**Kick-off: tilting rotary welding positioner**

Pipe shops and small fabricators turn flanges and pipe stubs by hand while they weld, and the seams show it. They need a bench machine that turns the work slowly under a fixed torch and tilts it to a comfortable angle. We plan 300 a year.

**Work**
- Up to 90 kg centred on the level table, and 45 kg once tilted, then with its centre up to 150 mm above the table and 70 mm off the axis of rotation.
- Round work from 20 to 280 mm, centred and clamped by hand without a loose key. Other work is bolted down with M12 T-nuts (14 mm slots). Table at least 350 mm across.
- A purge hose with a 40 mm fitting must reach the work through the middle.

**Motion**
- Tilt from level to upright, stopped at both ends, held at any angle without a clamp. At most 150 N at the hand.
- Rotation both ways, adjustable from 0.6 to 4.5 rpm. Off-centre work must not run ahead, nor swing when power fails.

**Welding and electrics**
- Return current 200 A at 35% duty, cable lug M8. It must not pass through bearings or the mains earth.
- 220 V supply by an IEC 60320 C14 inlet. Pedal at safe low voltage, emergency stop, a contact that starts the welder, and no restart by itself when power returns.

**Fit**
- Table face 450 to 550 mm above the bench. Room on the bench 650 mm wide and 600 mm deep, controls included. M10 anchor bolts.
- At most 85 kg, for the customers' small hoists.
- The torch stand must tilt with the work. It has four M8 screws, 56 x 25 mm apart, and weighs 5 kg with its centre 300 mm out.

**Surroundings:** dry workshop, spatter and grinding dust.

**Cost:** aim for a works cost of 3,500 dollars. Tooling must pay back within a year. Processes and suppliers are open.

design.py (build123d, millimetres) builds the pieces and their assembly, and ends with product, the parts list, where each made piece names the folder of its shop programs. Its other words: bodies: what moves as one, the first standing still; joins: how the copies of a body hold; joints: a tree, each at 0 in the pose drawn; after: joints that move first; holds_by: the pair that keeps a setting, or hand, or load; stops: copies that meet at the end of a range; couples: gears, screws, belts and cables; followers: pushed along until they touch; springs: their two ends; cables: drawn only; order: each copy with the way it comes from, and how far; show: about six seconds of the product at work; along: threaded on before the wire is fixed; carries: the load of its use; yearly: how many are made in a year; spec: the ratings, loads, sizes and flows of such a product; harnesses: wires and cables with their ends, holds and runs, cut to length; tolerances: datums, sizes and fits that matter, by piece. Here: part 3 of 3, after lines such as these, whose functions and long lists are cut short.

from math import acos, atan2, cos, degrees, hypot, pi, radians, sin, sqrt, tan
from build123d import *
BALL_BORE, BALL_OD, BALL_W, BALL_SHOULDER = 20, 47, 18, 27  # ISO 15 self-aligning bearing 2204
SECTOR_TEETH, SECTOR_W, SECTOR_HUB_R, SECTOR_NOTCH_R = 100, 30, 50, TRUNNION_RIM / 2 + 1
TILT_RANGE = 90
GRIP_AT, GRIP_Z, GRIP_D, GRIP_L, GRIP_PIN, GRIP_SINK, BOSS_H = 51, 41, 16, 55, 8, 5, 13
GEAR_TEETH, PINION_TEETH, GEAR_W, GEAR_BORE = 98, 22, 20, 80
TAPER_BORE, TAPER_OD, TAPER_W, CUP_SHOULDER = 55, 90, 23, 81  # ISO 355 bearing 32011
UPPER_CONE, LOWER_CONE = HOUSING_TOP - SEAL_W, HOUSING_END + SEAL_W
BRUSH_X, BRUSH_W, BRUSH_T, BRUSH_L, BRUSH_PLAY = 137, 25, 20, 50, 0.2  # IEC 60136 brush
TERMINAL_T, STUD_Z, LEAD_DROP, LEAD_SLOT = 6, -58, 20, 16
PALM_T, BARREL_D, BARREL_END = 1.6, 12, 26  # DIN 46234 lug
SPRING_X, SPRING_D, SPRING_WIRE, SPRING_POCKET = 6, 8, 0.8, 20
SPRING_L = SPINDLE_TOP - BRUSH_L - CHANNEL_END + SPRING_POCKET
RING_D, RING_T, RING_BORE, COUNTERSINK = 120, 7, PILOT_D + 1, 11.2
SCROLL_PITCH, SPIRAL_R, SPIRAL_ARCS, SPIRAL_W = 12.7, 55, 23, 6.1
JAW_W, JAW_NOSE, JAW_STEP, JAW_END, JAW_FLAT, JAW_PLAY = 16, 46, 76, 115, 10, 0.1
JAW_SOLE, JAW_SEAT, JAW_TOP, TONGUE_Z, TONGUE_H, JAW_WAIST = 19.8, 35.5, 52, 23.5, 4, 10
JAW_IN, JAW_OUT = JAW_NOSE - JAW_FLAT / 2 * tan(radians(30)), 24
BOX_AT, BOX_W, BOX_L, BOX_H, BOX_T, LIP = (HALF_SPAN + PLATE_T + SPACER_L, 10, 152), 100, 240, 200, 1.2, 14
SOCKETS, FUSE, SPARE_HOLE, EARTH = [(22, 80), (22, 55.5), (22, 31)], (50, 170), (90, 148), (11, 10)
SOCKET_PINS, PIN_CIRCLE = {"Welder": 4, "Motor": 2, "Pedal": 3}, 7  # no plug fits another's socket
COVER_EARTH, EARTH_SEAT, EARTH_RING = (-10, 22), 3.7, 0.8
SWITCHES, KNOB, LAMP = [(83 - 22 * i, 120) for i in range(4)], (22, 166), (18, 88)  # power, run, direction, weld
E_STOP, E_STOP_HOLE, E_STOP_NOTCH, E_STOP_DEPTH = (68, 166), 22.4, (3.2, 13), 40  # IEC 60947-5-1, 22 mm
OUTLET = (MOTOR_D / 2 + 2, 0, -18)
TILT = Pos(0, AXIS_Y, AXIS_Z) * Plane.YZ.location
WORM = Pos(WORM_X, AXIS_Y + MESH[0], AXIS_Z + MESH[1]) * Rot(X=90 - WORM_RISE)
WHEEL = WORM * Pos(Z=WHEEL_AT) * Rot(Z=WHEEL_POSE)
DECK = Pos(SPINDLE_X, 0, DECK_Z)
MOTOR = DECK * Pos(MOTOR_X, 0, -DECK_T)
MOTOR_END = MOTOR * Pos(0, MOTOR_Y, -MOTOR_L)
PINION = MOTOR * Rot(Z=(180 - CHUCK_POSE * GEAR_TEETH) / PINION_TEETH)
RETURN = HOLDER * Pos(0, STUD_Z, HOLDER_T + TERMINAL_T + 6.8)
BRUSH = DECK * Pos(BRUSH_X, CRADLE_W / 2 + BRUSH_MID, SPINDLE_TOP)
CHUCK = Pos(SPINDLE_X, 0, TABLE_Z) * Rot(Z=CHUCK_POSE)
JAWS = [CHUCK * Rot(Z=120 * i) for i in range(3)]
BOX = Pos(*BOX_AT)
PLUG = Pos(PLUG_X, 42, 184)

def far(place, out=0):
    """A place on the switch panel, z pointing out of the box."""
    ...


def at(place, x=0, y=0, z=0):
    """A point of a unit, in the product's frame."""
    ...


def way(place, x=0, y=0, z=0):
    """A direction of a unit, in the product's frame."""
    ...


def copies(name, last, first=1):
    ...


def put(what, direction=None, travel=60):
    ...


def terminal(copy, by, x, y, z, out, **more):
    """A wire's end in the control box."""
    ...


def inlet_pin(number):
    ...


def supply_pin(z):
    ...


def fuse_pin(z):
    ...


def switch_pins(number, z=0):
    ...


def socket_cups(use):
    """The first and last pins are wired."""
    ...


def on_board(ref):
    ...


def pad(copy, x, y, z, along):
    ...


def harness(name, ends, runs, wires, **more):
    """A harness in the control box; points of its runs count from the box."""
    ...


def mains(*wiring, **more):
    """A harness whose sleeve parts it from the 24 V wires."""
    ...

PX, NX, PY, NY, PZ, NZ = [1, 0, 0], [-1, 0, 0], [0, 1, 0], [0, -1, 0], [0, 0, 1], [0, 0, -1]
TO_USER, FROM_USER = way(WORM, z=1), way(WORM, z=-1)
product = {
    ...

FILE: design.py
    "joints": [
        {"name": "handwheel", "type": "hinge", "on": "frame", "moves": "worm", "at": at(WORM), "axis": FROM_USER, "range": [0, TILT_RANGE * SECTOR_TEETH],
         "holds_by": ["Worm shaft-1", "Worm sector-1"]},
        {"name": "grip", "type": "hinge", "on": "worm", "moves": "grip", "at": at(WHEEL, GRIP_AT, 0, GRIP_Z), "axis": TO_USER},
        {"name": "tilt", "type": "hinge", "on": "frame", "moves": "cradle", "at": at(TILT), "axis": NX, "range": [0, TILT_RANGE]},
        # The gearhead's last worm stage holds off-centre work, running, at rest and without power
        {"name": "motor", "type": "hinge", "on": "cradle", "moves": "pinion", "at": at(MOTOR), "axis": PZ, "holds_by": ["Gearmotor-1", "Motor shaft-1"]},
        {"name": "table", "type": "hinge", "on": "cradle", "moves": "table", "at": at(DECK), "axis": PZ},
        {"name": "scroll", "type": "hinge", "on": "table", "moves": "scroll", "at": at(CHUCK, z=RING_T), "axis": PZ,
         "range": [-JAW_OUT * 360 / SCROLL_PITCH, JAW_IN * 360 / SCROLL_PITCH], "holds_by": ["Scroll-1", "Jaw A-1"]},
        # Noses grip 6 to 140 across and posts 182 to 316; between these, the jaws go in reversed, without extensions, B and C changing places (90 to 218)
        # The range is the one in which the jaws grip; the keepers stop them at its end, and a jaw comes out only with its keeper off
        *[{"name": f"jaw {n}", "type": "slide", "on": "table", "moves": f"jaw {n}", "at": at(place, JAW_STEP, 0, TONGUE_Z), "axis": way(place, 1),
           "range": [-JAW_IN, JAW_OUT]} for n, place in zip("ABC", JAWS)],
        # The brush is pushed down to fit the table, and rises 12 mm more as it wears
        {"name": "brush", "type": "slide", "on": "cradle", "moves": "brush", "at": at(BRUSH, z=-BRUSH_L), "axis": PZ, "range": [-5, 0]},
        {"name": "speed", "type": "hinge", "on": "frame", "moves": "knob", "at": at(far(KNOB)), "axis": NY, "range": [-150, 150]},
    ],
    "stops": [{"joint": "tilt", "at": 0, "between": ["Cradle cover-1", "Stop lug-1"]},
              {"joint": "tilt", "at": TILT_RANGE, "between": ["Stop screw-1", "Stop block-1"]},
              *[{"joint": f"jaw {n}", "at": JAW_OUT, "between": [f"Jaw {n}-1", f"Jaw keeper-{i}"]} for i, n in enumerate("ABC", 1)]],
    "couples": [
        {"follows": "tilt", "drive": "handwheel", "ratio": 1 / SECTOR_TEETH, "between": ["Worm sector-1", "Worm shaft-1"]},
        {"follows": "table", "drive": "motor", "ratio": -PINION_TEETH / GEAR_TEETH, "between": ["Table gear-1", "Pinion-1"]},
        *[{"follows": f"jaw {n}", "drive": "scroll", "ratio": -SCROLL_PITCH / 360, "between": [f"Jaw {n}-1", "Scroll-1"]} for n in "ABC"],
    ],
    "followers": [{"joint": "brush", "between": ["Brush-1", "Table-1"], "toward": 1}],
    "springs": [{"copy": f"Brush spring-{i}", "from": ["cradle", at(BRUSH, x, 0, -BRUSH_L - SPRING_L)], "to": ["brush", at(BRUSH, x, 0, -BRUSH_L)]}
                for i, x in ((1, -SPRING_X), (2, SPRING_X))],
    # Set screw, stop screw, and the screws of gear, sector, trunnions and box go in with thread lock
    # Bearings are packed with lithium grease, which worm, thrust bearings and bushes take too, so that the worm holds
    # Spur gears and scroll take a molybdenum disulphide grease
    "order": [
        {"group": "guard", "steps": [put("Guard band-1"), put("Guard top-1", PZ), put(copies("Guard tab", 3), NZ)]},
        {"group": "drive", "steps": [
            put(["Gearmotor-1", "Motor end cap-1", "Motor shaft-1"]), put("Pinion key-1", way(PINION, 1))]},
        {"group": "spindle", "steps": [put("Spindle-1"), put("Table gear-1", NZ, 140), put(copies("Gear screw", 3), PZ)]},
        {"group": "terminal", "steps": [put("Terminal plate-1"), put("Return stud-1", NY), put("Return nut-1", PY)]},
        {"group": "brush gear", "steps": [
            put("Brush holder-1"), put("@terminal", PY), put(copies("Terminal plate screw", 4), PY),
            put(copies("Brush spring", 2), PZ), put("Brush-1", PZ), put("Cable lug-1", PY), put("Return nut-2", PY)]},
        {"group": "cradle", "steps": [
            put("Deck-1"), put(copies("Cradle end", 2), NZ), put("Front wall-1", NY), put("Rear wall-1", PY),
            put("Left trunnion-1", NX), put(copies("Trunnion screw", 4), NX, 90), put("Right trunnion-1", PX), put(copies("Trunnion screw", 8, 5), PX),
            put("Worm sector-1", NX, 90), put(copies("Sector screw", 3), NX), put(copies("Sector dowel", 2), NX), put("Stop screw-1", NX),
            put("Spindle housing-1", PZ, 100), put(copies("Spindle housing screw", 4), PZ),
            put(["Bearing cup-1", "Bearing cone-1"], PZ), put("Spindle seal-1", PZ), put("@spindle", PZ, 120),
            put(["Bearing cup-2", "Bearing cone-2"], NZ), put("Spindle seal-2", NZ), put("Seal ring-1", NZ), put("Locknut-1", NZ),
            put("@drive", NZ, 150), put(copies("Motor screw", 4), NZ, 100), put("Pinion-1", PZ), put("Pinion set screw-1", way(PINION, y=-1), 15),
            put("Cradle cover-1", NZ, 160), put(copies("Toothed washer", 4), NZ), put(copies("Cradle cover screw", 4), NZ),
            put("@guard", PZ, 80), put(copies("Guard screw", 3), PZ),
            put("@brush gear", PY), put(copies("Brush holder washer", 2), PY), put(copies("Brush holder screw", 2), PY)]},
        *[step for side, i, stop, out, inward in (("Left", 1, "Stop block-1", NX, PX), ("Right", 2, ["Stop lug-1", "Plug rest-1"], PX, NX)) for step in (
            {"group": f"{side} bearing", "steps": [
                put(f"Tilt housing-{i}"), put(f"Tilt shim-{i}", inward), put([f"Tilt bearing outer ring-{i}", f"Tilt bearing inner ring-{i}"], inward)]},
            {"group": f"{side} frame", "steps": [
                put(f"Foot-{i}"), put(f"{side} plate-1", PZ), put(stop, inward),
                put(f"Foot pad-{i}", NZ), put(copies("Anchor sleeve", 2 * i, 2 * i - 1), PZ), put(f"@{side} bearing", out),
                *[put(copies(f"Tilt housing {part}", 4 * i, 4 * i - 3), inward) for part in ("washer", "spring washer", "screw")]]})],
        *[{"group": f"block {i}", "steps": [put(f"Worm block-{i}"), put(f"Worm bush-{i}", side)]} for i, side in ((1, FROM_USER), (2, TO_USER))],
        {"group": "worm", "steps": [
            put("Worm shaft-1"), *[step for i, side in ((1, TO_USER), (2, FROM_USER)) for step in (
                put([f"Thrust bearing shaft ring-{i}", f"Thrust bearing housing ring-{i}"], side, 140), put(f"@block {i}", side, 140))]]},
        {"group": "chuck", "steps": [
            put("Chuck body-1"), *[put(f"Jaw {n}-1", way(place, 1), 90) for n, place in zip("ABC", JAWS)],
            put("Scroll-1", NZ), put("Retaining ring-1", NZ), put(copies("Ring screw", 3), NZ),
            put(copies("Chuck lever", 2), NZ), put(copies("Lever screw", 4), NZ),
            *[step for i, place in enumerate(JAWS, 1) for step in (
                put(f"Jaw keeper-{i}", way(place, 1)), put(copies("Keeper screw", 2 * i, 2 * i - 1), way(place, 1)))],
            put(copies("Extension jaw", 3), PZ), put(copies("Jaw screw", 6), PZ)]},
        {"group": "controls", "steps": [
            put("Control case-1"), put(copies("Box nut", 3), PX, 110), put("Earth screw-1", NY), put("Toothed washer-5", PY, 20), put("Earth nut-1", PY, 20),
            put([f"{use} socket-1" for use in SOCKET_PINS], NY), put(copies("Socket nut", 3), PY, 20), put(copies("Socket cap", 3), NY),
            put("Fuse holder-1", NY), put("Fuse holder nut-1", PY, 35), put("Mains inlet-1", NY), put(copies("Inlet screw", 2), NY), put(copies("Inlet nut", 2), PY, 35),
            put(copies("Rocker switch", 4), PY), {"put": ["Potentiometer-1", "Potentiometer shaft-1"], "path": [[0, -38, 0], [100, 0, 0]]},
            put("Potentiometer nut-1", PY), put("Speed knob-1", PY),
            put("Lamp-1", PY), put("Lamp nut-1", NY, 25), put("Emergency stop disc-1", PY), put("Emergency stop-1", PY), put("Emergency stop nut-1", NY, 45),
            put(copies("Board screw", 4), NX), put(copies("Board spacer", 4), PX, 110), put("Drive board-1", PX, 110), put(copies("Board nut", 4), PX, 110),
            {"put": ["Supply unit-1"], "path": [[0, -8, 0], [70, 0, 0]]}, put(copies("Supply screw", 2), NZ), put("Toothed washer-6", PY, 20), put("Earth nut-2", PY, 20)]},
        # The last washer and nut go on over the earth lead while the cover is held beside the case
        {"group": "lid", "steps": [
            put("Control cover-1"), put("Box handle-1", PZ), put(copies("Handle screw", 2), NZ), put("Earth screw-2", PX),
            put("Toothed washer-7", NX), put("Earth nut-3", NX), put("Toothed washer-8", NX), put("Earth nut-4", NX)]},
        {"group": "box", "steps": [put("@controls"), put("@lid", PX, 120), put(copies("Cover screw", 2), PZ), put(copies("Cover screw", 6, 3), PX)]},
        put("@Right frame"), put(copies("Box sleeve", 3), NX), put(copies("Box spacer", 3), PX), put("@box", PX), put(copies("Box screw", 3), NX),
        put(copies("Tie bar", 2), NX), put(copies("Tie screw", 4, 3), PX), put("@cradle", NX, 80), put("@Left frame", NX), put(copies("Tie screw", 2), NX),
        put("@worm", way(WORM, y=-1), 30), put(copies("Worm block dowel", 2), NX), put(copies("Worm block screw", 4), NX),
        put("Handwheel key-1", way(WHEEL, 1)), put("Handwheel-1", TO_USER), put("Handwheel washer-1", TO_USER), put("Spring washer-1", TO_USER),
        put("Handwheel screw-1", TO_USER), put("Grip-1", TO_USER), put("Grip screw-1", TO_USER, 80),
        put("Table-1", PZ), put(copies("Table screw", 3), PZ), put("@chuck", PZ), put(copies("Chuck screw", 3), PZ), put("Motor plug-1", PZ, 20),
    ],
    "harnesses": [
        mains("Live to fuse", {"inlet": inlet_pin(0), "fuse": fuse_pin(-3)}, [["inlet", 110, (80, -77, 48), "pad", 110, (62, -84, 150), "fuse"]],
              [["L", "inlet.1", "fuse.1", "0.75 mm2 brown", 1]], holds=pad("Control case-1", 74, 3 - BOX_L / 2, 100, PZ)),
        mains("Fuse to switch", {"fuse": fuse_pin(3), "switch": switch_pins(1, 3.5)}, [["fuse", 132, "pad", 102, "switch"]],
              [["L fused", "fuse.1", "switch.1", "0.75 mm2 brown", 1]], holds=pad("Supply unit-1", 62, 10, 100, PY)),
        mains("Switch to supply", {"switch": switch_pins(1, -3.5), "supply": supply_pin(40)},
              [["switch", 118, "pad", 105, (72, -65, 44), "supply"]], [["L switched", "switch.1", "supply.1", "0.75 mm2 brown", 1]],
              holds=pad("Supply unit-1", 69, 5, 62, NY)),
        mains("Neutral", {"inlet": inlet_pin(1), "supply": supply_pin(30.5)}, [["inlet", 38, "supply"]],
              [["N", "inlet.1", "supply.1", "0.75 mm2 blue", 1]]),
        harness("Earth", {"inlet": inlet_pin(2), "supply": supply_pin(21),
                          "stud": terminal("Earth screw-1", "ring M4", EARTH[0], BOX_T + EARTH_SEAT - BOX_L / 2, EARTH[1], PX, row=PY)},
                [["inlet", 90, (56, -73, 10), "stud"], ["stud", 82, "supply"]],
                [["PE", "inlet.1", "stud.1", "0.75 mm2 green-yellow"], ["PE", "stud.1", "supply.1", "0.75 mm2 green-yellow"]]),
        harness("Cover earth",
                {"case": terminal("Earth screw-1", "ring M4", EARTH[0], BOX_T + EARTH_SEAT + EARTH_RING - BOX_L / 2, EARTH[1], way(Rot(Y=-28), 1), row=PY),
                 "cover": terminal("Earth screw-2", "ring M4", BOX_W - EARTH_SEAT, *COVER_EARTH, PZ, row=NX)},
                [["case", 240, (48, -92, 42), (88, -62, 66), (90, -28, 82), "cover"]], [["PE", "case.1", "cover.1", "0.75 mm2 green-yellow"]]),
        # The emergency stop breaks the 24 V ahead of the board, which then waits for a new start
        harness("Board supply", {"supply": supply_pin(65), "board": on_board("J1"),
                                 "stop": terminal("Emergency stop-1", "spade 4.8", E_STOP[0], BOX_L / 2 - E_STOP_DEPTH, E_STOP[1], NY, row=PX, pitch=10)},
                [["supply", 35, "fork"], ["board", 85, (22, -60, 52), "fork"], ["fork", 65, (48, -50, 108), "pad", 125, "stop"]],
                [["FEED", "supply.2", "stop.1", "1 mm2 red", 6], ["+24V", "stop.2", "board.1", "1 mm2 red", 6], ["GND", "supply.1", "board.2", "1 mm2 black", 6]],
                holds=pad("Supply unit-1", 46, -20, 101.5, PY) | {"fork": {"at": at(BOX, 50, -72, 88), "along": PZ}}),
        harness("Motor socket", {"board": on_board("J2"), "socket": socket_cups("Motor")}, [["board", 42, "socket"]],
                [["MOTOR_A", "board.1", "socket.1", "1 mm2 red", 6], ["MOTOR_B", "board.2", "socket.2", "1 mm2 black", 6]]),
        harness("Pedal and welder sockets", {"board": on_board("J4"), "welder": socket_cups("Welder"), "pedal": socket_cups("Pedal")},
                [["board", 75, (36, -88, 100), "welder"], ["board", 130, (42, -94, 100), (36, -88, 45), "pedal"]],
                [["CTL", "board.1", "pedal.1", "AWG24 red", 0.1], ["RUN", "board.2", "pedal.2", "AWG24 yellow", 0.1],
                 ["WELD_A", "board.3", "welder.1", "AWG24 white", 0.5], ["WELD_B", "board.4", "welder.2", "AWG24 white", 0.5]]),
        harness("Switch panel", {"board": on_board("J3"), "run": switch_pins(2), "way": switch_pins(3), "weld": switch_pins(4),
                                 "pot": terminal("Potentiometer-1", "solder", KNOB[0], BOX_L / 2 - BOX_T - 11, KNOB[1] - 8, NY, row=PX, pitch=5),
                                 "lamp": terminal("Lamp-1", "lead", LAMP[0], BOX_L / 2 - 18, LAMP[1], NY, row=PX, pitch=2.5)},
                [["board", 33, "fork"], ["fork", 50, "run"], ["fork", 38, "way"], ["fork", 44, "weld"], ["fork", 70, "pot"], ["fork", 70, "lamp"]],
                [[net, f"board.{i}", to, f"AWG24 {colour}", 0.1] for i, (net, to, colour) in enumerate([
                    ("+5V", "pot.3", "grey"), ("SET", "pot.2", "white"), ("FOOT", "pot.1", "violet"), ("GND", "lamp.2", "black"), ("CTL", "lamp.1", "red"),
                    ("CTL", "run.1", "red"), ("RUN", "run.2", "yellow"), ("RUN", "weld.1", "yellow"), ("WELD", "weld.2", "white"),
                    ("+12V", "way.1", "pink"), ("REV", "way.2", "orange")], 1)],
                holds={"fork": {"at": at(BOX, 36, 55, 125), "along": PY}}),
        # As shipped the cable hangs over the trunnion, its plug in the rest; for work it is lifted off, and its whole length reaches round the side plate to the middle socket
        {"name": "Motor cable", "after": "Motor plug-1",
         "ends": {"motor": {"on": "Motor end cap-1", "by": "lead", "at": at(MOTOR_END, *OUTLET), "out": PX},
                  "plug": {"on": "Motor plug-1", "by": "mould", "at": at(PLUG), "out": PZ}},
         "runs": [{"via": ["motor", 520, [160, -40, 256], [166, -55, 315], [171, -45, 385], [173, 15, 418], [175, 55, 380], [178, 50, 300], "plug"],
                   "cover": "conduit 7"}],
         "cables": [{"kind": "2x0.75 black flex cable", "d": 6.2, "from": "motor", "to": "plug",
                     "cores": [["MOTOR_A", "1", "1", "brown", 6], ["MOTOR_B", "2", "2", "black", 6]]}]},
        # The welder's return is bolted on palm to palm with this lug
        {"name": "Return lead", "after": "Return nut-2",
         "ends": {"brush": {"on": "Brush-1", "by": "lead", "at": at(BRUSH, 0, BRUSH_T / 2, -LEAD_DROP), "out": PY},
                  "stud": {"on": "Cable lug-1", "by": "lead", "at": at(RETURN, 0, BARREL_END, BARREL_D / 2 + 0.5), "out": PZ}},
         "runs": [["brush", 97, "stud"]], "wires": [["WORK", "brush.1", "stud.1", "35 mm2 black silicone flex", 148]]},
    ],
    "show": [
        {"move": {"scroll": 360}, "seconds": 1.5},
        {"move": {"handwheel": 60 * SECTOR_TEETH}, "seconds": 2.5},
        {"light": True, "seconds": 0.3},
        {"move": {"motor": 180 * GEAR_TEETH / PINION_TEETH}, "seconds": 3, "steady": True},
    ],
    "tolerances": {
        "Spindle housing": {"features": [{"at": [0, 0, z], "size": "H7"} for z in (UPPER_CONE - TAPER_W / 2, LOWER_CONE + TAPER_W / 2)]},
        "Tilt housing": {"features": [{"at": [0, 0, BALL_W / 2], "size": "H7"}]},
        "together": [["Worm sector", "Cradle end"]],  # the last reamer goes through both; each program takes its own holes to size
    },
    "carries": [{"on": ["Table-1"], "newtons": 1000}],
    "spec": {
        # The moments are the payload's; with the table's own weight, raising it takes about 120 N at the grip
        "size": [570, 510, 575], "grams": 75500, "volts": 220, "watts": 150,
        "work": [{"drive": "handwheel", "by": "hand", "out": "tilt", "travel": 90, "newtons": 130000},
                 {"drive": "motor", "by": "motor", "out": "table", "newtons": 35000, "rated": 20000},
                 {"drive": "scroll", "by": "hand", "out": "jaw A", "travel": 67, "newtons": 700}],
        "loads": [{"joint": "table", "newton_metres": 35}, {"joint": "tilt", "newton_metres": 130}],
        "mates": [["Pinion-1", "keyed hub 15"], ["Handwheel-1", "keyed hub 12"], ["Front wall-1", "M8"], ["Emergency stop-1", "22 device"]],
    },
}
